Our customers run burn-wet scrubbers in the basements of chip factories, and the exhaust still carries nitrogen oxides and fine silica dust.
We need a free-standing exhaust gas abatement cabinet that cleans this gas before it enters the house exhaust.

1. Volume 40 a year; cost to build at most 70,000 euros.
2. We have a general metalworking, machining, coating and assembly shop, with regular suppliers of castings, forgings, mouldings, ceramics, surface treatment and electronics.
3. Gas: 4500 standard litres a minute, 25 °C, saturated with water, up to 3500 ppm NOx, traces of acid. It arrives 1 kPa below room pressure, and the house exhaust stands at the same suction. The cabinet makes good its own pressure loss.
4. Remove 90% of the NOx and 99% of the dust; ammonia at the outlet under 15 ppm.
5. Supply 400 V, three phases, 32 A; at most 10 kW once warm.
6. At most 2200 wide, 1350 deep and 2200 mm high, connections included; at most 1300 kg.
7. Machines stand on both sides. Routine service is from the front, with a 1.2 m aisle. The rear may be opened for repairs.
8. Room for 20 litres of dust, so that it is emptied monthly.
9. If power or compressed air fails, the scrubbers have an open way to the house exhaust within 2 s.
10. In service, leaks draw inward. Ammonia leaks are contained, extracted and detected.
11. Outside surfaces at most 60 °C.
12. Connections overhead: exhaust in, exhaust out and cabinet extraction ISO-K100; toxic gas extraction KF50; ammonia 3 bar, 1/4 inch face seal; nitrogen 6 bar, 10 mm tube; air 6 bar and water, DN7 plugs. Acid drain underneath, M20 x 1.5.
13. Electrical equipment to IEC 60204-1.

The designer's answer:

**1. What the gas asks for**

- 4500 slm is about 0.097 kg/s. A low-temperature vanadia-titania catalyst works from 180 to 300 °C, so I aim at 250 °C. Heating takes 0.097 × 1.01 × 225 = 22 kW.
- The supply gives √3 × 400 × 32 = 22.2 kW. A plain heater would use all of it and leave nothing for a blower. The gas must therefore heat itself.
- Ammonia needed: 4500 × 0.0035 = 16 slm. A 30 slm flow controller covers it.

**2. Dust out before the catalyst, but dry**

A filter behind the catalyst would let dust into 6.4 mm catalyst cells. A filter at the inlet would see saturated gas and clog with wet cake. So the gas is first warmed to about 110 °C, filtered, warmed again, dosed, heated and passed through the catalyst.

This order needs two exchangers with the filter between them. A single one would feed the filter either cold, wet gas or gas near 200 °C, the cartridges' limit.

**3. Two cores that stand on a corner**

- Each core has 45 dimpled 316L plates, 500 square and 0.6 thick, at 3.6 pitch. 88 of them part two streams: 88 × 0.5 × 0.5 = 22 m².
- I estimate 77% recovery, still to be tested. The heater then adds about 5 kW.
- The same area in 16 mm tube is 22 / (π × 0.016) = 438 m, with a weld at both ends of every piece. Plates win on cost.
- A core on its corner has sloping channels, so condensate in the inlet exchanger runs to a drain. Four corner bars part the casing into its four chambers.

**4. Catalyst in two layers**

Sixteen blocks of 150 × 150 × 300 give 108 litres, or 2500 gas changes an hour. Two layers of eight fit a reactor 324 wide. One layer of 16, four blocks across, adds about 304 mm and makes the cabinet 2279 wide, over the limit. Four cassettes slide out forward.

Nine hairpins of 1330 W make 12 kW. That is over twice the steady need, for warming up. They draw out forward too.

**5. Filter and drawer**

Three cartridges of 2.6 m² give 7.8 m². At 110 °C the flow is 6.3 m³/min, so gas passes the membrane at 0.8 m/min. Nitrogen pulses knock the cake down a hopper, whose side walls lean 20° from upright, into a drawer. Inside, the drawer measures 215 × 747 × 148.5, or 23.8 litres.

**6. The blower comes last**

Placed first, it would take wet dust and push gas out of every leak. Placed last, it keeps the filter, exchangers and reactor under suction. A 360 impeller at 5600 rpm has a tip speed of 106 m/s. I estimate 5.5 kPa, to be tested.

The inlet stub is 104 outside, in a 107 eye. The 1.5 gap avoids contact, but lets an estimated 0.03 kg/s run back.

**7. Valves at the cold ends**

Inlet, outlet and bypass valves sit where the gas is at most about 80 °C, so rubber liners serve. Valves beside the reactor would need metal seats. Springs shut inlet and outlet and open the bypass; air only holds them in their service positions.

Shut in, the gas path still takes nitrogen: 22 slm from the purge, and 62 more if a pulse valve leaks. These 84 slm are 109 l/min at 80 °C. They leave round the shut outlet valve through a relief valve, which opens at 0.2 kPa and needs 0.5 at this flow. Its hose and elbow, 12 in bore, add an estimated 0.3. The path then stands 0.8 kPa above the exhaust, which is 0.2 below the room. A valve that opens only at 2 kPa would let it reach an estimated 3, and leaks would go outward. A 9 bore in the elbow would add another 0.3, and also lift the path above room pressure.

**8. Ammonia in a box of its own**

The valve stick stands in an extracted stainless box, and the supply line has a jacket that opens into it. One detector watches the box and another the cabinet's extraction. Two shut-off valves stand in series.

**9. Frame and heat growth**

- The frame is welded from 35 × 35 × 3 S235 tube. The front deck beam carries half the reactor's weight (225 kg in all, estimated) and the gas panel (30 kg). The moment at the inner leg is about 200 N m. At the 9 mm bolt hole the section modulus is about 2770 mm³: 200,000 / 2770 = 72 MPa, against a yield of 235. The middle beam carries the reactor's rear legs and the front legs of both exchangers; its stress isn't shown and must be worked out before release.
- The reactor's legs stand 352.5 apart from front to rear. They grow apart by 352.5 × 16e-6 × 225 = 1.3 mm. The rear M8 bolts have 11 mm holes, which allow 1.5. Sideways the front legs, 270 apart, grow by 1.0, all that their two 9 mm holes allow; one must be widened to 11. Bellows part the vessels.
- Reactor and exchangers wear 50 mm of fibre board, the cooler filter 25.

**10. Switching off**

IEC 60204-1 wants the main switch within reach, 600 to 1900 above the floor. Its centre is at 1670, right under the roof entry and behind a door that opens without a key. The control box in the right door holds 24 V only.

**Making, at 40 a year**

- Frame: sawn tube, drilled in jigs and powder-coated. Members of one kind are drilled alike, so some holes stay empty.
- Gas vessels: laser-cut 316L, mostly flat, welded. The cost aim rules out press tools for casings.
- Exchanger plates: 88 alike per cabinet, 3520 a year. That pays for a simple dimpling tool, so the plates must be the same in both cores.
- Doors and boxes: DC01, but 304 for the gas box, punched or laser-cut and folded. Bends need corner gaps.
- Duct flanges and valve bodies: turned from hollow bar. Valve discs: investment-cast, with bore and rim finished afterwards.
- Gas manifold: milled from 316L and electropolished.
- Insulation: routed board on the vessels, bought half shells on the ducts.
- Bought: DN100 bends and tees, cartridges, heating elements, motor, actuators, surface-mount gas parts, sensors, controls, hinges and latches.

**Assembly**

1. Weld and coat the frame; fit the feet.
2. Build the reactor aside, set it in, then load cassettes and heater.
3. Fit gas panel, exchangers and mixer.
4. Fit blower casing, drive and suction duct.
5. Fit the filter, then upper ducts and valves.
6. Fit power cabinet, main switch, trays and roof; lay cables and hoses.
7. Hang the doors; close the sides and back.

**Check against the brief**

1. Cost: not costed; the parts must be priced against the 70,000 euros. Laser-cut vessels, standard duct fittings and one core design serve it.
2. Shop: met; all work lies within the shop's and suppliers' trades.
3. Flow and own pressure loss: to be tested.
4. NOx, dust and ammonia slip: to be tested.
5. Supply: met; heater 17.3 A, blower inverter 5.6 A and controls 1.3 A make 24.2 A of 32 in the fullest phase. Running power: about 8 kW estimated, to be tested.
6. Size: met, 1975 × 1203 × 1986 over feet, stop guard and gas ports, within 2200 × 1350 × 2200. Mass: 1150 kg estimated, to be weighed.
7. Front service: met; the longest piece drawn out is the drawer, 836 with its handle, in an aisle of 1200. The blower's drive comes out at the rear.
8. Dust: met, 23.8 litres to the brim for the 20 asked.
9. Bypass: springs open it without power or air; the estimated 1 s is to be tested.
10. Leaks inward: to be tested, in service and shut in at full purge flow. Ammonia: box, jacket, extraction ports and detectors are provided; capture is to be tested, as the dosing line outside the box has a single wall.
11. Skin temperature: to be tested.
12. Connections: met overhead; underneath there are two drain tails where the brief names one, so they must be joined or the buyer asked.
13. IEC 60204-1: to be tested.

Weak spots that stay open:

- The supply stays live as far as the main switch; a warning label must be added.
- The limiter's thermocouple must be unscrewed before the heater is drawn; a plate on the heater has to say so.
- The inlet exchanger can be rinsed only with the blower stopped; ask the buyer whether the gas may take the bypass meanwhile.

design.py (build123d, millimetres) builds the pieces and their assembly, and ends with product, the parts list, where each made piece names the folder of its shop programs. Its other words: bodies: what moves as one, the first standing still; joins: how the copies of a body hold; joints: a tree, each at 0 in the pose drawn; stops: copies that meet at the end of a range; loops: pins that close a linkage; order: each copy with the way it comes from, and how far; show: about six seconds of the product at work; yearly: how many are made in a year; spec: the ratings, loads, sizes and flows of such a product; drives: what moves each axis; tools: tool points with their payload; harnesses: wires and cables with their ends, holds and runs, cut to length. Part 1 of 10:

FILE: design.py
"""Exhaust gas abatement cabinet: dust filter, two plate exchangers, ammonia dosing, heater, SCR reactor and blower."""
from collections import defaultdict
from contextlib import contextmanager
from dataclasses import dataclass
from math import acos, asin, ceil, cos, degrees, hypot, radians, sin, sqrt, tan

from build123d import *


def grid(us, vs):
    return [(u, v) for u in us for v in vs]


def both(size):
    return (-size, size)


def row_of(count, pitch):
    return [(k - (count - 1) / 2) * pitch for k in range(count)]


def circle_of(diameter, count, start=0):
    return [(diameter / 2 * cos(radians(start + 360 * k / count)), diameter / 2 * sin(radians(start + 360 * k / count))) for k in range(count)]


# Origin: the frame's front left corner, on the floor.
X, Y, Z, ORIGIN = Vector(1, 0, 0), Vector(0, 1, 0), Vector(0, 0, 1), Vector(0, 0, 0)
STANDING = (Align.CENTER, Align.CENTER, Align.MIN)
CUT = Mode.SUBTRACT
CLEAR = {3: 3.4, 4: 4.5, 5: 5.5, 6: 6.6, 8: 9, 10: 11, 16: 18}  # ISO 273 clearance holes
PITCH = {3: 0.5, 4: 0.7, 5: 0.8, 6: 1, 8: 1.25, 10: 1.5, 16: 2, 20: 1.5}  # ISO 261; M20 is fine
PIVOT_PLAY = 0.2  # of a laser-cut eye on its pin, across and along
WELD_PLAY = 0.2  # of a hole round the tube that is welded into it
LEAD_IN = (0.4, 1)  # across and along, on what is pushed together
BOLT_FLANGE = (18, 2)  # DIN 6921 M8
SCREW_COLLAR = (13.6, 1.2)  # ISO 7380-2 M6
SPRING_WASHERS = {4: (9, 1), 6: (11, 1)}  # captive under a nut; as pressed flat
LOCK_WASHER = (13.5, 8.7, 2)  # DIN 25201 M8
HEXAGON = {4: (7, 2.8, 3.2), 5: (8, 3.5, 4.7), 6: (10, 4, 5.2), 8: (13, 5.3, 6.8), 10: (16, 6.4, 8.4), 16: (24, 10, 14.8)}  # across flats, head, nut

# Frame
WIDTH, DEPTH, BASE_Z, TOP_Z = 1950, 1120, 100, 1930
TUBE, TUBE_WALL, TUBE_R = 35, 3, 4
HALF = TUBE / 2
RIGHT_X, REAR_Y, MID_Y, FLOOR_Z, HEAD_Z = WIDTH - TUBE, DEPTH - TUBE, DEPTH / 2, BASE_Z + TUBE, TOP_Z - TUBE
MULLION_X, MID_POST_X = 535, 1215  # left faces
SEAM_RAIL_Z, DECK_Z = 735, 665  # underside of the side rails; top of the deck
DECK_BEAM_YS = (237.5, 590, 900)
FILTER_BEAM_YS, BLOWER_BEAM_YS, ROOF_RAIL_XS = (300, 1006), (660, 938), (MULLION_X, 1420)
UPRIGHT_XS, UPRIGHT_H = (600, 1160), 760
PLUG, PLUG_T, FOOT_BUSH_D, FOOT_BUSH_L = 28.6, 20, 25, TUBE - TUBE_WALL
PAN_T, PAN_DEPTH = 1.5, 28
FEET = grid((HALF, MULLION_X + HALF, MID_POST_X + HALF, WIDTH - HALF), (HALF, DEPTH - HALF))
CORNERS = grid((HALF, WIDTH - HALF), (HALF, DEPTH - HALF))
PAD_D, PAD_H, BELL_H, CONE_DS, CONE_H, FOOT_HEXAGON_TOP, SPINDLE_H = 60, 6, 14, (32, 28), 31, 46, 126

# Frame members: axis, length, and the lowest corner of each copy
POST_L, CROSS_L, LEFT_BAY, RIGHT_BAY = TOP_Z - BASE_Z, REAR_Y - TUBE, MID_POST_X - TUBE, RIGHT_X - MID_POST_X - TUBE
MEMBERS = {
    "Front left post": (Z, POST_L, [(0, 0, BASE_Z)]),
    "Rear post": (Z, POST_L, [(x, REAR_Y, BASE_Z) for x in (0, RIGHT_X)]),
    "Middle post": (Z, POST_L, [(MID_POST_X, y, BASE_Z) for y in (0, REAR_Y)]),
    "Front right post": (Z, POST_L, [(RIGHT_X, 0, BASE_Z)]),
    "Side base rail": (Y, CROSS_L, [(x, TUBE, BASE_Z) for x in (0, RIGHT_X)]),
    "Side seam rail": (Y, CROSS_L, [(x, TUBE, SEAM_RAIL_Z) for x in (0, RIGHT_X)]),
    "Cross rail": (Y, CROSS_L, [(0, TUBE, DECK_Z - TUBE), (MID_POST_X, TUBE, BASE_Z), (MID_POST_X, TUBE, DECK_Z - TUBE), (MULLION_X, TUBE, BASE_Z)]),
    "Roof rail": (Y, CROSS_L, [(x, TUBE, HEAD_Z) for x in (0, RIGHT_X, *ROOF_RAIL_XS)]),
    "Long base rail": (X, LEFT_BAY, [(TUBE, y, BASE_Z) for y in (0, REAR_Y)]),
    "Long upper rail": (X, LEFT_BAY, [(TUBE, y, z) for z in (DECK_Z - TUBE, HEAD_Z) for y in (0, REAR_Y)]),
    "Right bay rail": (X, RIGHT_BAY, [(MID_POST_X + TUBE, y, z) for z in (BASE_Z, HEAD_Z) for y in (0, REAR_Y)]),
    "Outer deck beam": (X, LEFT_BAY, [(TUBE, y - HALF, DECK_Z - TUBE) for y in DECK_BEAM_YS[::2]]),
    "Middle deck beam": (X, LEFT_BAY, [(TUBE, DECK_BEAM_YS[1] - HALF, DECK_Z - TUBE)]),
    "Deck strut": (Z, DECK_Z - TUBE - FLOOR_Z, [(MULLION_X, y - HALF, FLOOR_Z) for y in DECK_BEAM_YS[1:]]),
    "Mullion": (Z, HEAD_Z - DECK_Z, [(MULLION_X, 0, DECK_Z)]),
    "Hinge jamb": (Z, HEAD_Z - DECK_Z, [(MID_POST_X - TUBE, 0, DECK_Z)]),
    "Panel upright": (Z, UPRIGHT_H, [(x - HALF, DECK_BEAM_YS[0] - HALF, DECK_Z) for x in UPRIGHT_XS]),
    "Blower beam": (X, MID_POST_X + TUBE - MULLION_X, [(MULLION_X, y - HALF, FLOOR_Z) for y in BLOWER_BEAM_YS]),
    "Filter beam": (X, WIDTH - MID_POST_X - 5, [(MID_POST_X, y - HALF, FLOOR_Z) for y in FILTER_BEAM_YS]),
}

# Walls and roof
WALL_T, ROOF_T, WALL_EDGE, WALL_R = 1.5, 2, 1.5, 5
SEAM_Z, SEAM_GAP, TOOTH_W, TOOTH_H, TOOTH_PITCH, TOOTH_SLIT = 739.5, 1, 92, 27.5, 116.5, 4.5
NOTCH_W, NOTCH_H, NOTCH_FROM_MID = 93, 36, 260
EDGE_SCREW_Y, EDGE_SCREW_ZS, BASE_SCREW_PITCH, TOP_SCREW_PITCH = 11, (150, 420, 690, 789, 1177, 1601, 1877), 352, 280
EDGE_SCREWS = grid((EDGE_SCREW_Y, DEPTH - EDGE_SCREW_Y), EDGE_SCREW_ZS)
LOWER_SCREWS = [p for p in EDGE_SCREWS if p[1] < SEAM_Z] + [(MID_Y + k * BASE_SCREW_PITCH, BASE_Z + HALF) for k in (-1, 0, 1)] + [(MID_Y + k * TOOTH_PITCH, SEAM_RAIL_Z + HALF) for k in (-3, -1, 1, 3)]
UPPER_SCREWS = [p for p in EDGE_SCREWS if p[1] > SEAM_Z] + [(MID_Y + k * TOP_SCREW_PITCH, TOP_Z - HALF) for k in (-1, 0, 1)] + [(MID_Y + k * TOOTH_PITCH, SEAM_RAIL_Z + HALF) for k in (-2, 0, 2)]
ANCHORS, ANCHOR_WINDOW, RIVET_NUT_D = [(MID_Y + k, BASE_Z + HALF) for k in (*both(490), *both(433))], 18, 13
BACK_SEAM_X, BACK_SCREW_ZS = MID_POST_X + HALF, (200, 740, 1280, 1820)
LEFT_BACK_SCREWS = grid((HALF, BACK_SEAM_X - 9), BACK_SCREW_ZS) + grid((620,), (BASE_Z + HALF, DECK_Z - HALF, TOP_Z - HALF))
RIGHT_BACK_SCREWS = grid((BACK_SEAM_X + 9, WIDTH - HALF), BACK_SCREW_ZS) + grid((1590,), (BASE_Z + HALF, TOP_Z - HALF))
ROOF_SCREWS = grid((WIDTH / 3, 2 * WIDTH / 3), (HALF + 5, DEPTH - HALF - 5)) + grid((HALF, *(x + HALF for x in ROOF_RAIL_XS), WIDTH - HALF), (MID_Y - 190, MID_Y + 190))

# Large doors: left and right edge, lower edge, heights of hinges, handle and lowest louvre
DOOR_T, DOOR_FACE, DOOR_DEPTH, DOOR_BROW, DOOR_SWING = 2, -22, 19, 1910, 120
LEFT_DOOR = dict(xs=(0, 549.5), z=632, hinges=(808.5, 1783), handle=(521.5, 1247.5), louvres=809)
MIDDLE_DOOR = dict(xs=(555, 1228), z=632, hinges=(808.5, 1783), handle=(583, 1247.5), louvres=809)
RIGHT_DOOR = dict(xs=(1233.5, WIDTH), z=104, hinges=(224, 1014, 1804), handle=(1262, 1271), louvres=279)
LARGE_DOORS = {"left": (LEFT_DOOR, 1), "middle": (MIDDLE_DOOR, -1), "right": (RIGHT_DOOR, -1)}  # 1: hinged at its left edge
LOUVRE_L, LOUVRE_W, LOUVRE_H, LOUVRE_PITCH, LOUVRE_COUNT, LOUVRE_FROM_MID = 58, 11, 7, 16.5, 6, 148
GASKET_W, GASKET_INSET = 10, 4
HINGE_L, HINGE_MID, HINGE_LEAF, HINGE_KNUCKLE, HINGE_PIN, HINGE_AXIS = 60, 29, 22.5, 10, 5, (1, -27)
HINGE_FOOT_T, HINGE_FOOT_SCREWS, HINGE_LEAF_SCREWS = 6, grid((20,), both(18)), grid((19,), both(20))
STAY_PIVOT, STAY_PIN, STAY_W, STAY_T, STAY_LUG, SHOULDER_D = (130, -10.5), (250, HALF), 16, 3, (70, 19, 8), 8  # from the door's edge
STAY_Z, STAY_SPARE, SHOULDER_THREAD_L = HEAD_Z - STAY_LUG[2], 4, 6
STAY_SHUT, STAY_OPEN = (Vector(STAY_PIN) - Vector(HINGE_AXIS) - (Vector(STAY_PIVOT) - Vector(HINGE_AXIS)).rotate(Axis.Z, -angle) for angle in (0, DOOR_SWING))
HANDLE_W, HANDLE_END_W, HANDLE_L, HANDLE_PROUD, HANDLE_CUTOUT = 30, 26, 90, 6, (22.4, 80.4)
HANDLE_BODY, HANDLE_DEPTH, HANDLE_SCREW_ZS = (22, 80), 16, (-25, 8)
LEVER_W, LEVER_L, LEVER_PIVOT, CAM_REACH = 18, 60, (0, -3, 27), 29
CAM_T, CAM_RAMP, CAM_SQUARE = 3, 4.5, 5.6

# Filler beside the lower doors
FILLER_XS, FILLER_ZS = (1122, 1228), (138, 628)
FILLER_SCREW_ZS, BRACKET_W, BRACKET_FOOT, BRACKET_EDGE = (220, 546), 50, 40, 10

# Boxes with inside hinges
BOX_T, BOX_FRONT_T, BOX_RIM, BOX_HINGE_RIM, BOX_INSET, BOX_SWING = 1.5, 2, 25, 56, 47, 109
INNER_HINGE_AXIS, INNER_HINGE_FROM_END, INNER_HINGE_SCREWS, HINGE_SIDE_GASKET = (8, -14), 70, grid((35,), both(11)), 44
LOCK_W, LOCK_H, LOCK_PROUD, LOCK_FROM_EDGE, PANEL_HOLE = 31, 53, 8, 46, 22.3  # holes to IEC 60947-5-1
SPACER_D, SPACER_H, BACKPLATE_T = 20, 12, 2.5

# Power cabinet behind the lower doors
POWER_XS, POWER_ZS, LOWER_DOOR_ZS, LOWER_DOOR_GAP = (37, 1115), (FLOOR_Z, 626), (138, 623), 4
POWER_W, POWER_H, LOWER_DOOR_H = (b - a for a, b in (POWER_XS, POWER_ZS, LOWER_DOOR_ZS))
LOWER_DOOR_W = (POWER_W - LOWER_DOOR_GAP) / 2
LOWER_LOCKS = grid((LOCK_FROM_EDGE,), (47, LOWER_DOOR_H - 47))
STRIP_XS, STRIP_T = (555, 607.5), 1.5
POWER_D, POWER_BODY_H = 290, POWER_H - 10
POWER_BOX_SCREWS = [(150, HALF + 3), (1000, HALF + 3), (MULLION_X + HALF, 100), (MULLION_X + HALF, 190)]

# Control box in the right door; places count from the lower left corner of its door
CONTROL_XS, CONTROL_ZS, CONTROL_GAP = (1294, 1680), (885.5, 1462.5), 4
CONTROL_W, CONTROL_H = (b - a for a, b in (CONTROL_XS, CONTROL_ZS))
CONTROL_D, STIFFENER, STIFFENER_XS, CONTROL_EAR = 150, 20, (1262, 1905), 32
CONTROL_SCREWS = grid((20, CONTROL_W - 20), (-20, CONTROL_H + 20))
STIFFENER_WALL, STIFFENER_R, STIFFENER_SCREWS = 2.5, 3, [(CONTROL_XS[0] + u - STIFFENER_XS[0], STIFFENER / 2, 0) for u, v in CONTROL_SCREWS if v < 0]
CONTROL_LOCKS = grid((LOCK_FROM_EDGE,), (94, CONTROL_H - 94))
HMI_AT, HMI_W, HMI_H, HMI_PROUD, SCREEN_W, SCREEN_H = (195, 360), 285, 187, 8, 200, 119
HMI_WAIST, HMI_WAIST_HS, HMI_SPLIT, HMI_KEYS = 7, (50, 58), 6, grid((-43, 0, 43), (-75.5,))
HMI_CUTOUT, HMI_SCREWS = (240, 150), grid(both(110), both(84))
SWITCH_AT, SWITCH_PLATE, SWITCH_DROP, KNOB_D = (107, 235), 72, 6.5, 44
STOP_AT, STOP_D, GUARD_W, GUARD_SKIRT, GUARD_PROUD, GUARD_BASE_D, GUARD_T = (267, 215), 36, 76, 16, 48, 60, 2
BUTTON_XS, BUTTON_Z, BEZEL_D, LEGEND_W, LEGEND_TOP = [119 + 49.5 * k for k in range(5)], 106.5, 29.5, 30, 35
BUTTON_STROKE, STOP_STROKE = 3, 4

# Ducts: DN100 tube, bends and tees to DIN 11850 and 11852
DUCT_D, DUCT_BORE, DRUM_D, DRUM_BORE, ELBOW_R, TEE_ARM, REDUCER_L = 104, 100, 154, 150, 100, 100, 150
STUB_L, LONG_STUB_L, BELLOWS_L, BELLOWS_D, BELLOWS_FOLDS, BELLOWS_PLY = 65, 95, 60, 120, 6, 0.3
BELLOWS_RING_T = 2
FOLDED_L = BELLOWS_L - 2 * BELLOWS_RING_T
FLANGE_D, FLANGE_L, FLANGE_RIM, FLANGE_NECK_D, WELD_LAND, FLANK, SEAL_T = 126, 15, 3, 110, 2, 20, 2
FLANK_H = FLANGE_RIM + (FLANGE_D - FLANGE_NECK_D) / 2 * tan(radians(FLANK))
NOZZLE = STUB_L + FLANGE_L
LINK = 2 * NOZZLE + SEAL_T + BELLOWS_L  # from one vessel's wall to the next
NOX_PROBE_L, SLIP_PROBE_L, FLOW_PROBE_L, PROBE_HEAD_D, PROBE_HEAD_L, TAP_H, THERMOCOUPLE_OUTLET = 85, 125, 75, 30, 40, 25, (-38, 0, 44)
SLEEVE_L, SLEEVE_GAP, SLEEVE_T = 70, 25, 4
PORT_D, PORT_T, PORT_RECESS, PORT_HOLE, PORT_PLATE_D, PORT_PLATE_T, PORT_SCREWS = 130, 12, 102, 134, 166, 6, circle_of(150, 3, 90)  # ISO-K100
PORT_RECESS_H, CLAW_GROOVE = 4.5, (PORT_D / 2 - 7.5, PORT_D / 2 - 2.5, 2)  # the groove's radii and depth
LAG_T, THIN_LAG_T, LAG_HOLE, STRAP_W, STRAP_T = 50, 25, 130, 16, 0.5
LEG_D, LEG_H, BOSS_D, BOSS_H, BOSS_THREAD, PROBE_HOLE, BOSS_LAG_HOLE = 25, LAG_T, 28, 20, 20, 18, 42
LEG_THREAD_L, LINK_SHELL_BORE, LINK_SHELL_GAP, LIFTING_LUG, LIFTING_EYE = 22, 170, 2.5, (50, 90, 8), 22
REDUCER_CLIP_Z = 50
BOSS_SUNK, CLIP_W, CLIP_T, SLEEVE_CLIP_Z, SHELL_CLIP_Z = 3, 12, 0.8, 11, 60
CLAD_T, LACING_D = 0.8, 1
RELIEF_OUTLET, ELBOW_MOUTH, RELIEF_SPLAY = (46, 0, 30), (28, 0, 30), 45  # both sockets lean to the left, and the hose lies between them in a quarter circle
WIDE_HOSE, RINSE_HOSE = 16, 8
PASSAGES = {WIDE_HOSE: (12, 1), RINSE_HOSE: (5, 0.5)}  # in a fitting: bore and offset, flush with the hose's floor so that it runs dry
TRAP_XS, TRAP_Y, TRAP_D, TRAP_H, TRAP_INLET, TRAP_TAIL = (790, 940), 855, 70, 55, (52, 0, 40), 20  # the exchanger's, the scroll's
BALL_VALVE_L, BALL_VALVE_STEM, BALL_VALVE_STEM_D = 50, (16, 0, 20), 6

# Reactor
REACTOR_X, REACTOR_W, REACTOR_YS, REACTOR_H, REACTOR_T, REACTOR_FRONT_T, REACTOR_FRONT_W = 260, 324, (110, 748), 1085, 3, 8, 400
VESSEL_Z = DECK_Z + LEG_H
REACTOR_IN, REACTOR_D = REACTOR_W - 2 * REACTOR_T, REACTOR_YS[1] - REACTOR_YS[0] - REACTOR_FRONT_T
REACTOR_AT = Vector(REACTOR_X, REACTOR_YS[0] + REACTOR_FRONT_T, VESSEL_Z)  # its places count from here
BLOCK, BLOCK_H, CELLS, CELL_PITCH, CELL_WALL, MAT_T, CASSETTE_T = 150, 300, 20, 7.4, 1, 2, 1.5
BLOCKS = grid(both((BLOCK + MAT_T) / 2), both((BLOCK + MAT_T) / 2))
CASSETTE, CASSETTE_H, CASSETTE_WINDOW = 2 * BLOCK + 3 * MAT_T + 2 * CASSETTE_T, BLOCK_H + 5, BLOCK - 16
TROUGH_H, MAT_INSET, FLOW_HOLE, FLOW_HOLE_PITCH, FLOW_HOLE_ROWS = 250, 5, 16, 38, (8, 16)
CASSETTE_YS, SHELF_ZS, SHELF_T, SHELF_WINDOW, FLOW_PLATE_Z = (157, 469), (164, 500), 4, 286, 855
COVER_ZS, COVER_T, COVER_SEAL_T, SILL_DROP, CROSS_BAR_H = (135, 850), 6, 2, 0.5, 12
REACTOR_OPENINGS = [(both(157), (z - SILL_DROP, top), 3) for z, top in zip(SHELF_ZS, (SHELF_ZS[1] - CROSS_BAR_H, 825))]  # one for each layer
COVER_FACE, COVER_LAG_ZS = -REACTOR_FRONT_T - COVER_SEAL_T - COVER_T, (-LAG_T, COVER_ZS[1])
COVER_STUDS, COVER_STUD_L = grid(both(61), (148, 838)), 20
PULL_TAB, PULL_SLOT = (70, 14), (40, 8)  # on the cassettes' ends, for a hook
COVER_BOLTS, BOLT_TIP_ROOM = grid(both(184), [155 + 135 * k for k in range(6)]), 2
HEATER_Z, HEATER_TUBE_L, HEATER_FLANGE_D, HEATER_PAD_T, HEATER_FLANGE_T, HEATER_BOLTS = 975, 515, 210, 12, 10, circle_of(186, 6, 30)
HAIRPINS, HAIRPIN_D, HAIRPIN_RS, HAIRPIN_L, TERMINAL_H = 9, 10, (28, 62), 620, 70
POST_D, POST_THREAD = 12, (6, 15)
STAND_OFF = 25  # between the flange and the terminal box
TERMINAL_Z = HEATER_FLANGE_T + STAND_OFF
COLD_END, HEATER_STUD_L, HEATER_LINK_W, HEATER_LINK_T, HEATER_GLAND_Z = TERMINAL_Z + 25, 10, 10, 1.5, 53
HEATER_EARTH = circle_of(sum(HAIRPIN_RS), 1, 60)[0]
HEATER_TAILS = [[(-40, -2, 63), (0, -38, 56)], [(-40, 2, 63), (4, 16, 63), (26, 36, 52)], [(-40, -2, 63), (4, -16, 66), (26, -36, 52)], [(-40, 0, 66), (0, -10, 72), (46, -8, 66), (46, -4, 30)]]
HEATER_BAFFLE_ZS, HEATER_BAFFLE_CUT, BEAD_H = [-150 - 110 * k for k in range(4)], -4.5, 8
SENSED_LEG = circle_of(2 * HAIRPIN_RS[1], 1, 180 / HAIRPINS)[0]
SHORT_PROBE_L = 100  # the short probe draws out clear of the gas box
PROBE_L = REACTOR_W / 2 + LAG_T - SENSED_LEG[0] - HAIRPIN_D / 2
REACTOR_PROBES = [(100, HEATER_Z + SENSED_LEG[1]), (313, 833), (60, 85)]  # limiter, catalyst inlet, catalyst outlet
REACTOR_LUGS = grid(both((REACTOR_IN - LIFTING_LUG[0]) / 2), (REACTOR_D / 2 - 40,))
REACTOR_LEGS, REACTOR_STRAP_ZS = grid(both(135), [y - REACTOR_AT.Y for y in DECK_BEAM_YS[:2]]), (240, 740)

# Exchangers, whose cores stand on a corner; places count from the middle
PLATE, PLATE_T, PLATE_PITCH, PLATES, DIMPLE_D, DIMPLE_PITCH, CORNER_W, CORNER_T = 500, 0.6, 3.6, 45, 10, 70, 20, 12
DIMPLE_H, DIMPLE_ROW = (PLATE_PITCH - PLATE_T) / 2, row_of(6, DIMPLE_PITCH)
DIMPLES = {side: [(u, v) for i, u in enumerate(DIMPLE_ROW) for j, v in enumerate(DIMPLE_ROW) if (-1) ** (i + j) == side] for side in (1, -1)}
CASING, CASING_T, CORE_W = 719.6, 2, PLATES * PLATE_PITCH
CASING_W = CORE_W + 2 * CASING_T
CORNER_BACK = CASING / 2 - CASING_T - PLATE / sqrt(2)  # from the core's edge to the casing
EXCHANGER_Y, EXCHANGER_Z, SIDE_PORT, INLET_PORT_Y, CLEAN_PORT_Y = 670, VESSEL_Z + CASING / 2, 275, -295, -135
HOT_X = REACTOR_X + REACTOR_W / 2 + LINK + CASING_W / 2
COLD_X = HOT_X + CASING_W + LINK
LOW_PORT_Z, TOP_FACE_Z = EXCHANGER_Z - SIDE_PORT, EXCHANGER_Z + CASING / 2 + NOZZLE
EXCHANGER_LEGS, EXCHANGER_STRAP_ZS = grid(both(55), [y - EXCHANGER_Y for y in DECK_BEAM_YS[1:]]), both(150)
EXCHANGER_DRAIN, EXCHANGER_RINSE, RINSE_L = (0, 330), (0, -205), LAG_T + 10
EXCHANGER_LEVEL, LEVEL_PROBE_L, LEVEL_OUTLET = (0, 280), LAG_T + CASING_T + 15, (-20, 0, 22)
REACTOR_OUTLET = (EXCHANGER_Y - SIDE_PORT - REACTOR_AT.Y, LOW_PORT_Z - VESSEL_Z)

# Mixer
MIXER_AT = Vector(REACTOR_X, EXCHANGER_Y + SIDE_PORT, LOW_PORT_Z + ELBOW_R + REDUCER_L)
DRUM_L = VESSEL_Z + HEATER_Z - ELBOW_R - REDUCER_L - MIXER_AT.Z
LANCE_D, LANCE_Z, LANCE_REACH, HUB_Z, HUB_AF, HUB_H, VANES, VANE_TILT, BOWL_Z, BOWL_R = 10, 60, 137, 130, 30, 50, 6, 35, 335, 100
LANCE_WALL, LANCE_HOLE, HUB_BORES, JET_D, JET_Z = 2.5, LANCE_D + WELD_PLAY, ((LANCE_D + 0.1, 15), (7, HUB_H - 5)), 2, HUB_H - 8
LANCE_R, VANE_L, VANE_WS, VANE_Z = 25, 56, (26, 64), 18  # the vanes' widths at root and tip
BOWL_RIM, BOWL_HOLE = acos(DRUM_BORE / 2 / BOWL_R), 24
BOWL_CENTRE = -Z * BOWL_R * sin(BOWL_RIM)
BOWL_WAYS = [Vector(x, y, cos(radians(tilt))) for tilt, count in ((0, 1), (17, 6), (35, 12)) for x, y in circle_of(2 * sin(radians(tilt)), count, 180 / count)]

# Filter; its places count from the middle of its front, on the floor
FILTER_W, FILTER_D, FILTER_T, FILTER_FRONT_T, FILTER_FRONT_W, FILTER_FLOOR_T = 400, 751, 3, 6, 490, 5
FILTER_AT = Vector(COLD_X + CASING_W / 2 + LINK + FILTER_W / 2, 276, 0)
FILTER_ZS = (FLOOR_Z + TUBE + LEG_H + FILTER_FLOOR_T, 1712)
HOPPER_Z, HOPPER_ANGLE, BIN_W, FRONT_BOARD_GAP = 720, 20, 226, 10
HOPPER_RUN = ((FILTER_W - BIN_W) / 2 - 3 * FILTER_T * (1 - cos(radians(HOPPER_ANGLE)))) / sin(radians(HOPPER_ANGLE))
WALL_RIB_W, WALL_RIB_T, KNOB_SEAT_DS = 30, 8, (18, 12)
HOPPER_BOARD_W = 245  # lies on the slope, and on the drawer's bay
HEADER_Z, HEADER_T, CARTRIDGE_YS, CARTRIDGE_D, CARTRIDGE_BORE, CARTRIDGE_L, PLEATS = 1480, 4, (134, 379, 624), 220, 150, 600, 72
CARTRIDGE_PLATE, CARTRIDGE_SEAL_T, CARTRIDGE_CAP_T = (250, 243), 5, 2
RAIL_XS, RAIL_H, RAIL_T, RAIL_END, RAIL_KNOB, RAIL_PIVOT = (113, 163), 50, 3, 8, (136, 24), (715, 24)
RAIL_PULL, RAIL_DWELL, RAIL_DROP = 18, 4, 4  # a rail that is drawn forward sinks on the ramp of its rear slot
RAIL_Z = HEADER_Z - CARTRIDGE_SEAL_T - CARTRIDGE_CAP_T
HATCH_OPENING, HATCH_XS, HATCH_ZS, HATCH_T, SOFT_SEAL_T = (both(165), (850, HEADER_Z), 5), (-195, FILTER_FRONT_W / 2), (820, 1510), 6, 4
HATCH_HINGE_ZS, HATCH_HANDLE_AT, SOFT_SEAL_W, HATCH_SWING = [sum(HATCH_ZS) / 2 + 270 * k for k in (-1, 0, 1)], (228, 1300), 12, 100
HATCH_KNOBS = grid((233,), HATCH_HINGE_ZS)
KNUCKLE_R, KNUCKLE_T, HATCH_PIN_D, HEEL_R, HEEL_REACH = 12, 8, 8, 6, 26
HATCH_AXIS = (-215, -FILTER_FRONT_T - SOFT_SEAL_T - HATCH_T - KNUCKLE_R)
KNUCKLE_REACH = -HATCH_AXIS[1] - FILTER_FRONT_T
DRAWER_W, DRAWER_L, DRAWER_H, LINER_T, DRAWER_TRAVEL = 218, 750, 150, 2, 740
LINER_SIDE_GAP, LINER_END_GAP = 2, 6
DRAWER_Z, DRAWER_FRONT_W, DRAWER_LAP, DRAWER_GUIDE_W = FILTER_ZS[0] + LINER_T, 316, 22, 16
DRAWER_OPENING, DRAWER_KNOBS = (both(DRAWER_W / 2 + 1), (DRAWER_Z - 0.5, DRAWER_Z + DRAWER_H + 1), 0), grid(both(140), (DRAWER_Z + DRAWER_H / 2,))
KNOB_STUD, RAIL_KNOB_STUD, BOW_D, BOW_L, BOW_H, BOW_R = 16, 25, 10, 120, 70, 20
GRIP_D, GRIP_SLIT, HATCH_LAG_XS, DRAWER_LAG_XS, DRAWER_FRONT_ZS = 20, 6, (HATCH_OPENING[0][0], 210), both(118), (DRAWER_Z - DRAWER_LAP, DRAWER_Z + DRAWER_H + DRAWER_LAP)
BOW_SLOT = (both(BOW_L / 2 + 8), [DRAWER_Z + DRAWER_H / 2 + v for v in both(8)], 7)
BAFFLE_L, BAFFLE_W, BAFFLE_H, GUIDE_W, GUIDE_T, GUIDE_PLAY, RAIL_LUG, FILTER_APRON = 140, 120, 75, 10, 5, 0.5, (24, 11, 6), 25
KNOB_OUT = round((KNOB_STUD - HATCH_T) / PITCH[8] * 360)
DIRTY_PORT, CLEAN_PORT = (EXCHANGER_Y + SIDE_PORT - FILTER_AT.Y, LOW_PORT_Z), (EXCHANGER_Y + CLEAN_PORT_Y - FILTER_AT.Y, TOP_FACE_Z + SEAL_T + FLANGE_L + ELBOW_R)
FILTER_TAPS, FILTER_PROBE, FILTER_LEGS = [(70, 1400), (70, 1560)], (-120, 130), grid(both(160), [y - FILTER_AT.Y for y in FILTER_BEAM_YS])
FILTER_LUGS = grid((0,), (65, FILTER_D - 40))
TANK_D, TANK_L, TANK_X, TANK_Z, TANK_EAR, PULSE_THREAD = 114, 640, 125, 1802, 343, 26.44  # G3/4
BLOW_PIPE_D, BLOW_BORE, BLOW_JET, PULSE_PITCH, PULSE_THREAD_L = 27, (18, 157), 12, 25.4 / 14, 17
BLOW_ZS, BLOW_TIP_D = (-8, -28, -170, -185), 18  # top, end of the thread, start of the cone, tip
PULSE_OUTLET, TANK_INLET, TEE_STEM, TEE_RUN, TEE_ORIFICE = (-54, 0, 54), (0, -TANK_L / 2 - 16, 12), 14, 22, 1
TANK_STUB_D, TANK_STUB_BORE, TANK_COLLAR, TANK_SLOT = 26.9, 21, (30, 3.5), 6
PULSE_INLET_X, INCH_D, INCH_PITCH, INCH_L = 48, 33.25, 25.4 / 11, 9  # G1 flat-sealing union, ISO 228
QUARTER_D, QUARTER_PITCH, QUARTER_L = 13.16, 1.337, 9  # G1/4
TANK_TAPS = [(0, y, TANK_D / 2 + 8) for y in (-255, -120)]  # gauge, safety valve
TANK_LEGS = [(TANK_X, CARTRIDGE_YS[1] + y) for y in both(TANK_EAR)]

# Butterfly valves: flow along z, shaft along x
VALVE_L, VALVE_BAND_D, VALVE_BAND_L, VALVE_FLAT, SEAT_D, SEAT_BORE, SEAT_L, SEAT_SQUEEZE = 80, 128, 36, 62, 102, 96, 40, 0.4
STEM_D, STEM_SQUARE, PIVOT_D, GLAND_D, BUSH_L, NECK_H, NECK_FLANGE_T, ACTUATOR_BOLTS = 12, 9, 8, 15, 20, 45, 8, circle_of(50, 4, 45)  # ISO 5211 F05
DISC_T, DISC_HUB_D, DISC_PIN_D, DISC_PIN_X, STEM_PLAY, SQUARE_L = 5, 18, 4, 25, 0.05, 12
DISC_RIM_T, DISC_BEVEL = 2, 10
NECK_D, NECK_FLANGE_D, O_RING_ROOM, PIVOT_BUSH_L, NECK_BORE, NECK_SEAT = 28, 65, 2.6, 9, 12.6, (18, 3.5)
STEM_HOLE = (STEM_D + 0.2, VALVE_FLAT + SEAT_D / 2 + PIVOT_BUSH_L)
ACTUATOR_PORTS, ACTUATOR_SOCKET = [(35, y, 36) for y in both(12)], (17, 38, 85)
INLET_AT = (COLD_X, EXCHANGER_Y + INLET_PORT_Y)
BYPASS_Y = INLET_AT[1] + ELBOW_R + BELLOWS_L + FLANGE_L + SEAL_T + VALVE_L / 2
OUTLET_AT = (COLD_X + TEE_ARM + ELBOW_R, BYPASS_Y + VALVE_L / 2 + SEAL_T + FLANGE_L + TEE_ARM)
VALVE_Z = TOP_FACE_Z + SEAL_T + VALVE_L / 2
TEE_Z = VALVE_Z + VALVE_L / 2 + SEAL_T + FLANGE_L + LONG_STUB_L + TEE_ARM
PORT_Z, VENT_AT = TEE_Z + TEE_ARM + STUB_L + PORT_T, (280, 880)
VENT_STUB_L, VENT_PROBE_Z, VENT_PROBES = 150, 50, {"Pressure switch": (X, Y), "Ammonia detector": (Y, -X)}  # the way of each boss, and the way in which its plug goes in

# Blower: z along the shaft toward the front, y up
BLOWER_AT, BLOWER_RPM = Vector(COLD_X, OUTLET_AT[1], 390), 5600
SCROLL_RS, SCROLL_FLAT, SCROLL_W, SCROLL_T, SCROLL_LIP, SCROLL_TOP, CHEEK_T, OUTLET_PLATE_T = (200, 226), 4, 104, 2, 10, 230, 4, 3
SCROLL_DRAIN = (SCROLL_RS[1] - SCROLL_RS[0], PROBE_HOLE / 2 - SCROLL_FLAT - SCROLL_RS[1])
MOUTH_XS = (2 * SCROLL_RS[1] - SCROLL_RS[0] - SCROLL_W, 2 * SCROLL_RS[1] - SCROLL_RS[0])
TONGUE_ANGLE = degrees(acos((MOUTH_XS[0] - SCROLL_T) / (SCROLL_RS[0] + SCROLL_T)))
IMPELLER_D, IMPELLER_EYE, IMPELLER_Z, BACK_DISC_T, BLADES, BLADE_W, BLADE_R, BLADE_CENTRE = 360, 107, -30, 3, 9, 32, 140, 100
BLADE_TIP, BLADE_HEEL = (degrees(acos((r ** 2 - BLADE_CENTRE ** 2 - BLADE_R ** 2) / (2 * BLADE_CENTRE * BLADE_R))) for r in (IMPELLER_D / 2 - 3, IMPELLER_EYE / 2 + 5))
INLET_COVER_D, INLET_COVER_T, INLET_RING_T, INLET_CIRCLE, HUB_D = 400, 3, 8, 383, 35
INLET_SCREWS = circle_of(INLET_CIRCLE, 8, 22.5)
MOTOR_FACE, MOTOR_FLANGE_D, MOTOR_SPIGOT, MOTOR_BOLTS, MOTOR_SHAFT, MOTOR_SHAFT_L, MOTOR_H = -70, 200, 130, circle_of(165, 4, 45), 24, 50, 90  # IEC 90L B35
KEY_W, KEY_H, KEY_L, KEY_SUNK = 8, 7, 40, 4  # DIN 6885
KEYWAY = (KEY_W, MOTOR_SHAFT / 2 + 3.3)  # in the hub: width, and depth from the axis
MOTOR_FEET, MOTOR_OUTLET = grid(both(70), (MOTOR_FACE - 56, MOTOR_FACE - 181)), (-68, 110, -104)
MOUNT_X, MOUNT_H, PEDESTAL_T, BLOWER_FOOT_T = 115, 30, 4, 6
PEDESTAL_W, PEDESTAL_ZS, PEDESTAL_TOE, BLOWER_FOOT_W, TONGUE_L, OUTLET_PLATE_W = 190, (-200, -38), 34, 40, 96, 120
MOTOR_WEB, SPIGOT_H, LIP_SEAL_D, LIP_SEAL_H, SHAFT_HOLE, COVER_BORE = 10, 4, 47, 7, HUB_D + 3, IMPELLER_D + 5
LIP_SEAL_PRESS = 0.3  # of its rubber jacket, to DIN 3760
HUB_COLLAR_D, HUB_COLLAR_T, HUB_NOSE_D, HUB_L, HUB_WASHER_D, HUB_WASHER_T = 70, 10, 40, MOTOR_SHAFT_L + 1, 38, 4
HUB_HEEL_D, HUB_HEEL_L, WEAR_SLEEVE_D, WEAR_SLEEVE_L = 29, 2, 35.6, 13  # only the heel touches the motor, on its shaft's shoulder
EYE_LAP = 5  # the inlet stub reaches so far into the impeller
EYE_STOCK, COVER_HOLE = 3, 9  # the eye is bored true after welding; the cover shifts on its bolts until the stub is centred in it
MOTOR_PLATE_T, DOWEL_SEAT, DOWEL_HOLE, DOWELS, SKID_TOE = 4, DISC_PIN_D - 0.02, DISC_PIN_D + 0.1, circle_of(INLET_CIRCLE, 2, 45), 100
MOUNTS = grid([BLOWER_AT.X + u for u in both(MOUNT_X)], BLOWER_BEAM_YS)
BEAM_NUTS, BEAM_NUT_D = MOUNTS + [(FILTER_AT.X + u, FILTER_AT.Y + v) for u, v in FILTER_LEGS], 11
MOUNT_TOP = FLOOR_Z + TUBE + MOUNT_H - BLOWER_AT.Z
SKID_TOP, PEDESTAL_HEEL = MOUNT_TOP + BLOWER_FOOT_T, 40  # the pedestal is cut back so far below its top, to pass the rear post
SKID_HOLES = [(0, abs(y - BLOWER_AT.Y) - SCROLL_W / 2 - CHEEK_T) for y in BLOWER_BEAM_YS]  # from the cheek: for a front mount, for a rear one
BLOWER_MOUTH = IMPELLER_Z + BACK_DISC_T + BLADE_W + SCROLL_T - EYE_LAP + LONG_STUB_L
RISER_Z, RISER_PROBE_ZS = BLOWER_AT.Z + SCROLL_TOP + OUTLET_PLATE_T + STUB_L + SLEEVE_GAP, (140, 220, 680, 745)

DUCT_LENGTHS = {
    "Stub": STUB_L, "Long stub": LONG_STUB_L, "Tap stub": LONG_STUB_L, "Bellows": FOLDED_L, "Bellows ring": BELLOWS_RING_T, "Reducer": REDUCER_L, "Port flange": PORT_T, "Duct flange": FLANGE_L,
    "Mixer feed tube": HOT_X - CASING_W / 2 - NOZZLE - SEAL_T - FLANGE_L - BELLOWS_L - ELBOW_R - REACTOR_X,
    "Clean gas tube": FILTER_AT.X - FILTER_W / 2 - NOZZLE - SEAL_T - FLANGE_L - BELLOWS_L - ELBOW_R - HOT_X,
    "Down tube": VESSEL_Z - NOZZLE - SEAL_T - FLANGE_L - ELBOW_R - BLOWER_AT.Z,
    "Suction tube": BLOWER_AT.Y - BLOWER_MOUTH - SLEEVE_GAP - ELBOW_R - INLET_AT[1],
    "Riser tube": TOP_FACE_Z - FLANGE_L - RISER_Z,
}

# Gas panel and ammonia box; the box's places count from its lower left front corner
PANEL_XS, PANEL_ZS, PANEL_Y = (578, 1177), (680, DECK_Z + UPRIGHT_H), DECK_BEAM_YS[0] - HALF - BACKPLATE_T
PANEL_SCREWS = grid(UPRIGHT_XS, (700, 1052, 1404))
GAS_W, GAS_H, GAS_D = 360, 640, 140
GAS_AT = Vector(640, PANEL_Y - GAS_D, 740)
GAS_BOX_SCREWS, DETECTOR_AT, GAS_VENT_AT, GAS_VENT_D, GAS_VENT_WALL, GAS_VENT_TOP = grid((45, 280), (45, GAS_H - 45)), (205, 34), (240, 88), 54, 2, 1958
GAS_INTAKES = grid([60 + 40 * k for k in range(6)], (70,))
GAS_SUCTION_AT, PRESSURE_SWITCH_D, PRESSURE_SWITCH_SOCKET = (280, 34), 56, (-26, 0, 31)
KF_D, KF_RIM, KF_RECESS, KF_L, VENT_COLLAR_D, VENT_HOLE = 75, 3, (52.2, 2.5), 20, 96, 78  # KF50
LINE_D, LINE_WALL, LINE_R, LINE_APART, PURGE_TOP, PURGE_HOLE = 6.35, 0.9, 15, 45, 100, 7
UNION_THREAD, UNION_PITCH, UNION_NOSE, UNION_REACH, UNION_TAILS, UNION_NUT_ZS = 14.29, 1.411, (12.2, 4.8), 15.7, (-30, 22), (-12, 8.6)  # face seal 1/4, from its face
UNION_HOLE, LANCE_SOCKET, LANCE_SOCKET_L, GROMMET_D, GROMMET_LIP = 23, (-22, 0, -26), 8, 27, 2
JACKET_D, KEEPER, KEEPER_SCREWS = 26, (64, 32, 4), grid(both(23), (0,))
HANGER_W, HANGER_FOOT, HANGER_SCREW_Y = 50, 30, 18
MANIFOLD_L, MANIFOLD_W, MANIFOLD_T, MANIFOLD_AT, MANIFOLD_SCREWS = 440, 30, 30, (120, 560), (88, 320)
STATIONS = {"hand valve": 40, "regulator": 85, "first shut-off": 130, "second shut-off": 175, "purge": 220, "check": 402}  # no valve shuts behind the purge
GAS_PORT, SEAL_POCKET, SIDE_STEP, STATION_W, STATION_SCREWS = 4.6, 7.4, 7.75, 28.6, grid(both(10.9), both(10.9))  # surface mount 1.125
SEAL_DEPTH, TAIL_PORT, MANIFOLD_TAP_L, STATION_T, VEE_DEPTH, DOSING_LOOP = 0.6, 4.5, 9, 6, 22, 35
VEE_BORE, PORT_DEPTH = 3, 2.5  # the slanted drill passes the round port without touching its rim
MFC_X, MFC_PORTS, MFC_SCREWS = 311, both(46), grid(both(46), both(10.9))  # MFC down port
GAS_PART_SCREWS = [(x + u, v) for x in STATIONS.values() for u, v in STATION_SCREWS] + [(MFC_X + u, v) for u, v in MFC_SCREWS]
GAS_PORTS = sorted([x + k * SIDE_STEP for x in STATIONS.values() for k in (0, 1)] + [STATIONS["purge"] - SIDE_STEP] + [MFC_X + x for x in MFC_PORTS])
STICK_TOP = GAS_AT + Vector(MANIFOLD_AT[0], GAS_D - BOX_T - MANIFOLD_T / 2, MANIFOLD_AT[1])
SUPPLY_AT, LANCE_FACE = STICK_TOP + Z * (UNION_TAILS[1] - UNION_TAILS[0]), MIXER_AT + Vector(LANCE_REACH, 0, LANCE_Z) - Vector(LANCE_SOCKET)
UNION_HOLES, JACKET_Z = grid((MANIFOLD_AT[0] - LINE_APART, MANIFOLD_AT[0]), (STICK_TOP.Y - GAS_AT.Y,)), GAS_AT.Z + GAS_H + 0.5
MANIFOLD_FACE = GAS_AT + Vector(MANIFOLD_AT[0], GAS_D - BOX_T - MANIFOLD_T, MANIFOLD_AT[1])
DOSING_X, DOSING_Z, BULKHEAD_TAIL, FACE_SEAL_H = MULLION_X + HALF, 1460, 30, 28
PANEL_DEVICES = [("Air regulator", (1050, 1350), 0), ("Valve island", (1050, 1165), 0), *[("Pressure transmitter", (1010, 740 + 110 * k), 90) for k in range(3)]]  # place, turn
DEVICE_SCREWS, EAR_T = grid(both(42), (0,)), 4
AIR_PLUG_AT, RINSE_PLUG_AT, AIR_PLUG_H = (60, 286), (1225, 442), 48
NITROGEN_AT, INTERFACE_AT, INTERFACE_TAIL = (1885, 315), (1100, 160), 18

# Door switches: under the top rails, and on the sills of the gas box and the power cabinet
DOOR_SWITCH_XS, DOOR_SWITCH_SCREWS, GAS_SWITCH_X, POWER_SWITCH_XS, SWITCH_LUG = (495, 660, 1340), both(19.5), 230, {"left power door": 483, "right power door": 645}, (56, 28, 6)

# Electrics; places count from the middle of each mounting plate
BACKPLATE_W, BACKPLATE_H, BACKPLATE_SCREWS = 450, 430, grid(both(180), both(205))
BACKPLATE_XS, BACKPLATE_Y = [POWER_W / 2 + u for u in both(BACKPLATE_W / 2)], POWER_D - BOX_T - SPACER_H - BACKPLATE_T
CABINET_AT = Vector(POWER_XS[0] + POWER_W / 2, BACKPLATE_Y, POWER_ZS[0] + POWER_H / 2)  # where the two plates meet
TOP_DUCT_Y, UPPER_RAIL_Y, MAIN_DUCT_Y, LOWER_RAIL_Y, RISING_DUCT_X = 185, 88, -16, -105, 205
WIRE_DUCT_H, WIRE_DUCT_T, WIRE_SLOT, WIRE_SLOT_PITCH, LID_HOOK, RAIL_SCREW = 80, 1.5, 7, 12.5, 0.5, 8
RAILS = {"Terminal rail": 300, "Long rail": 412}  # 35 x 7.5 to IEC 60715
WIRE_DUCTS = {"Wiring duct": (BACKPLATE_W, 40), "Rising duct": (165, 40), "Short top duct": (325, 25), "Long top duct": (400, 25)}  # length, width
POWER_PLATE = [  # rail or duct, its start, its turn
    ("Terminal rail", (-117, UPPER_RAIL_Y), 0), ("Terminal rail", (-110, LOWER_RAIL_Y), 0), ("Wiring duct", (-BACKPLATE_W / 2, MAIN_DUCT_Y), 0),
    ("Short top duct", (-100, TOP_DUCT_Y), 0), ("Rising duct", (RISING_DUCT_X, MAIN_DUCT_Y + 22), 90),
]
CONTROL_PLATE = [("Long rail", (-220, UPPER_RAIL_Y), 0), ("Terminal rail", (-222, LOWER_RAIL_Y), 0), ("Wiring duct", (-BACKPLATE_W / 2, MAIN_DUCT_Y), 0), ("Long top duct", (-BACKPLATE_W / 2, TOP_DUCT_Y), 0)]
INVERTER_AT, INVERTER_SCREWS, INVERTER_H, INVERTER_ROWS = (-170, 106), grid(both(40), both(80)), 140, (62, 128)
HEATER_RELAY_AT, HEATER_RELAY_SCREWS, HEATER_RELAY_H, HEATER_RELAY_ROW, POWER_PITCH = (-165, -112), grid((0,), both(50)), 84, 70, 10

FAN_AT, FAN_D, FAN_SCREWS, FAN_LEAD = (120, 380), 88, [(u, u) for u in both(41.25)], (20, -46, 20)
INTAKE_AT, INTAKE_D, INTAKE_BORE, INTAKE_Z = (215, 92), 88.9, 84.9, BASE_Z + 1 + PAN_T  # room air, from under the machine
DOOR_LOOM_Z, PUSH_IN_W = 165, 6
RAIL_DEVICES = {  # width, height, depth, terminals in a row
    "Isolator": (70, 85, 76, 5),
    "Switch terminals": (54, 85, 76, 5),
    "Heater breaker": (54, 85, 72, 3),
    "Blower breaker": (54, 85, 72, 3),
    "Control breaker": (18, 85, 72, 1),
    "Contactor": (45, 85, 105, 6),
    "Power terminals": (64, 58, 56, 8),
    "Power supply": (60, 124, 124, 4),
    "Controller": (110, 100, 80, 18),
    "Input module": (45, 100, 80, 8),
    "Output module": (45, 100, 80, 11),
    "Safety relay": (90, 99, 118, 20),
    "Temperature limiter": (22.5, 99, 118, 4),
    "Signal terminals": (280, 50, 50, 80),
    "Door terminals": (104, 50, 50, 26),
}
CONTROL_RAIL_AT, CONTROL_RAIL_Y = (27, SWITCH_AT[1]), CONTROL_D - BOX_T - SPACER_H  # the control box holds 24 V only
# The main switch has an insulated box of its own right under the supply's entry, behind the middle door, which opens without a key (IEC 60204-1, 5.3.4)
SWITCH_BOX_AT, SWITCH_BOX_W, SWITCH_BOX_H, SWITCH_BOX_T, SWITCH_GLAND_Z = Vector(1096, 135, 1670), 112, 260, 3, 51
SWITCH_BOX_D, MAINS_AT = SWITCH_BOX_T + RAIL_DEVICES["Isolator"][2] + 0.5, (SWITCH_BOX_AT.X, SWITCH_BOX_AT.Y - SWITCH_GLAND_Z)
SWITCH_BOX_SCREWS, SWITCH_LID_SCREWS = list(zip(both(42), both(90))), grid(both(SWITCH_BOX_W / 2 - 7), both(SWITCH_BOX_H / 2 - 7))
SWITCH_BRACKET_X, SWITCH_BRACKET_H, SWITCH_BRACKET_T = MID_POST_X - TUBE + 10 - SWITCH_BOX_AT.X, 220, 3
SWITCH_SHAFT_D, SWITCH_BAR, FRONT_ENTRY_Y = 8, (44, 10, 20), 15

# Sockets and ports of bought units, each on its own piece
M12_SOCKET_H, CONTROLLER_SOCKET, LIMITER_SOCKET = 10, (20, -12, 80), (11.25, -33.5, 104)
HMI_BACK, HMI_SOCKET_Z, HMI_SOCKET_XS, CONTACT_AT = 48, -34, {"supply": -30, "network": 10, "service": 105}, (5, -40)
PILOT_PORT, MFC_SOCKET = (0, 16, 72), (0, STATION_W / 2, 60)
REGULATOR_PORTS, ISLAND_INLET, ISLAND_SOCKET = [(x, 0, 34) for x in both(36)], (-45, 50, 13), (0, -65, 13)
ISLAND_OUTLETS, TRANSMITTER_BARBS, TRANSMITTER_SOCKET = [(24, (k - 2.5) * 17, 38) for k in range(6)], [(x, -43, 28) for x in both(22)], (0, -29, 28)
PURGE_CHECK_L, PURGE_CHECK_GRIP, DOOR_SWITCH_SOCKET, AIR_PLUG_TAIL, NITROGEN_TAIL, HOSE_GRIP = 62, 12, (0, TUBE, -12), 26, 20, 16

# Sensor board: pluggable terminals of 3.81 pitch, by their middles; J1 faces up, the others down
BOARD_AT, BOARD_SIZE, BOARD_T, BOARD_R, BOARD_HOLE, BOARD_SCREWS, BOARD_LIFT = (152, -102), (140, 64), 1.6, 2, 3.2, grid((-65, 0, 65), (-14, 27)), 10
BOARD_SOCKETS = {"J1": 42, "J2": 55, "J3": 35, "J4": 15, "J5": -8, "J6": -19, "J7": -30, "J8": -44, "J9": -55}

# Field cables, in the order of the entry plate's holes: kind, diameter, net on each pin, amps in the supply cores
SENSOR_CABLE, BUS_CABLE, PAIR_CABLE, COIL_CABLE = ("4x0.34 cable", 5.2), ("4x0.34 screened cable", 5.6), ("2x0.34 screened cable", 4.8), ("2x0.5 cable", 5)
TYPE_K_CABLE = ("2x0.22 screened silicone cable, type K extension", 4.2)
DOOR_NETS = "PE +24V 0V TEST1 STOP1 TEST2 STOP2 ON LAMP1 RESET LAMP2 START LAMP3 HALT LAMP4 ENABLE"
PILOTS = {  # the valve island's stations in turn: the net on its pin, and what its port works
    "PURGE": "Purge valve-1", "GAS2": "Shut-off valve-2", "GAS1": "Shut-off valve-1", "INLET": "Actuator case-1", "OUTLET": "Actuator case-2", "BYPASS": "Actuator case-3",
}
FIELD = {
    "inlet NOx": (*BUS_CABLE, "FEED1 CANH 0V CANL", 0.8),
    "outlet NOx": (*BUS_CABLE, "FEED2 CANH 0V CANL", 0.8),
    "slip": (*BUS_CABLE, "FEED3 CANH 0V CANL", 0.5),
    **{f"pressure {k}": (*PAIR_CABLE, f"LOOP - P{k} -", 0.02) for k in (1, 2, 3)},
    **{f"thermocouple {k}": (*TYPE_K_CABLE, f"K{k}N K{k}P", 0) for k in (2, 3, 1)},
    **{f"pulse {k}": (*COIL_CABLE, f"PULSE{k} 0V", 0.75) for k in (1, 2, 3)},
    **{f"position {k}": (*SENSOR_CABLE, f"+24V SHUT{k} 0V OPEN{k}", 0.05) for k in (1, 2, 3)},
    **{f"door {k}": (*SENSOR_CABLE, f"+24V DOOR{k}A 0V DOOR{k}B", 0.05) for k in (1, 2, 3)},
    "pilots": ("7x0.25 cable", 5.6, " ".join(PILOTS) + " 0V -", 0.25),
    "dosing": (*BUS_CABLE, "+24V DOSE 0V FLOW", 0.2),
    "leak": (*SENSOR_CABLE, "+24V PPM 0V LEAK", 0.1),
    "gas door": (*SENSOR_CABLE, "+24V DOOR4A 0V DOOR4B", 0.05),
    "gas flow": (*BUS_CABLE, "+24V CARRIER 0V GASFLOW", 0.1),
    "interface": (*SENSOR_CABLE, "COMMON ONLINE - ALARM", 0.1),
    "fan": ("2x0.25 cable", 3.8, "+24V 0V", 0.13),
    "network": ("Cat6 flex", 5.8, "", 0),
    "controls": ("16x0.5 flex cable", 10.7, DOOR_NETS, 1),
    "box suction": (*SENSOR_CABLE, "+24V - - BOXVENT", 0.02),
    "vent suction": (*SENSOR_CABLE, "+24V - - VENT", 0.02),
    "vent leak": (*SENSOR_CABLE, "+24V - 0V VENTLEAK", 0.1),
    "level": ("3x0.34 silicone cable", 4.8, "+24V 0V LEVEL", 0.05),
}
POWER_DOOR_CABLES = {key: (*SENSOR_CABLE, f"+24V DOOR{k}A 0V DOOR{k}B", 0.05) for k, key in enumerate(POWER_SWITCH_XS, 5)}
MAINS_CABLE, HEATER_CABLE, MOTOR_CABLE = ("5x6 cable", 14.8, "L1 L2 L3 N PE", 23), ("4x4 silicone cable", 11.4, "H1 H2 H3 PE", 17.3), ("4x1.5 screened cable", 8.5, "U V W PE", 4.6)
SWITCH_CABLE = ("5x6 flex cable, PUR 90 C", MAINS_CABLE[1], "1L1 1L2 1L3 1N PE", MAINS_CABLE[3])
HOSES = {4: "PU hose 4x2.5", 6: "PU hose 6x4", 8: "PU hose 8x6", 10: "PU hose 10x8"}
HOT_HOSES = {6: "PTFE hose 6x4", 8: "PTFE hose 8x6", 16: "PTFE hose 16x14, convoluted, with plain cuffs"}  # the filter runs at up to 130 C
GAS_BOX_LINES = {"GAS1": 4, "GAS2": 4, "box pressure": 6, "PURGE": 4, **{name: FIELD[name][1] for name in ("gas door", "dosing")}}

# Cable entries, trays, tie bridges and earth studs
ENTRY_PITCH, ENTRY_RIM, ENTRY_T, POWER_ENTRY_AT, GAS_ENTRY_AT = 15, 12, 8, (187.5, 49.5), (62, 340)
ENTRY_COLUMNS, ENTRY_ROWS = row_of(9, -ENTRY_PITCH), row_of(4, -ENTRY_PITCH)
POWER_ENTRIES = dict(zip(FIELD, grid(ENTRY_COLUMNS, ENTRY_ROWS[1:]) + grid([ENTRY_COLUMNS[k] for k in (6, 5, 4, 2)], ENTRY_ROWS[:1])))
GAS_ENTRIES = dict(zip(GAS_BOX_LINES, [(u, v) for v in row_of(3, -ENTRY_PITCH) for u in row_of(2, -ENTRY_PITCH)]))
LARGE_GLAND_H, SMALL_GLAND_H = 32, 27
POWER_SWITCH_GLAND, HEATER_GLAND, MOTOR_GLAND, CONTROL_GLANDS = (45, 440), (MULLION_X - 9, 75), (106, 230), grid((187, 275), (110,))
TRAY_T, TRAY_LIP, TRAY_LIFT, LANE, TIE_SLOT, TIE_SLOT_PITCH, TIE_PITCH = 1.5, 12, 5, 20, (25, 6), 75, 150
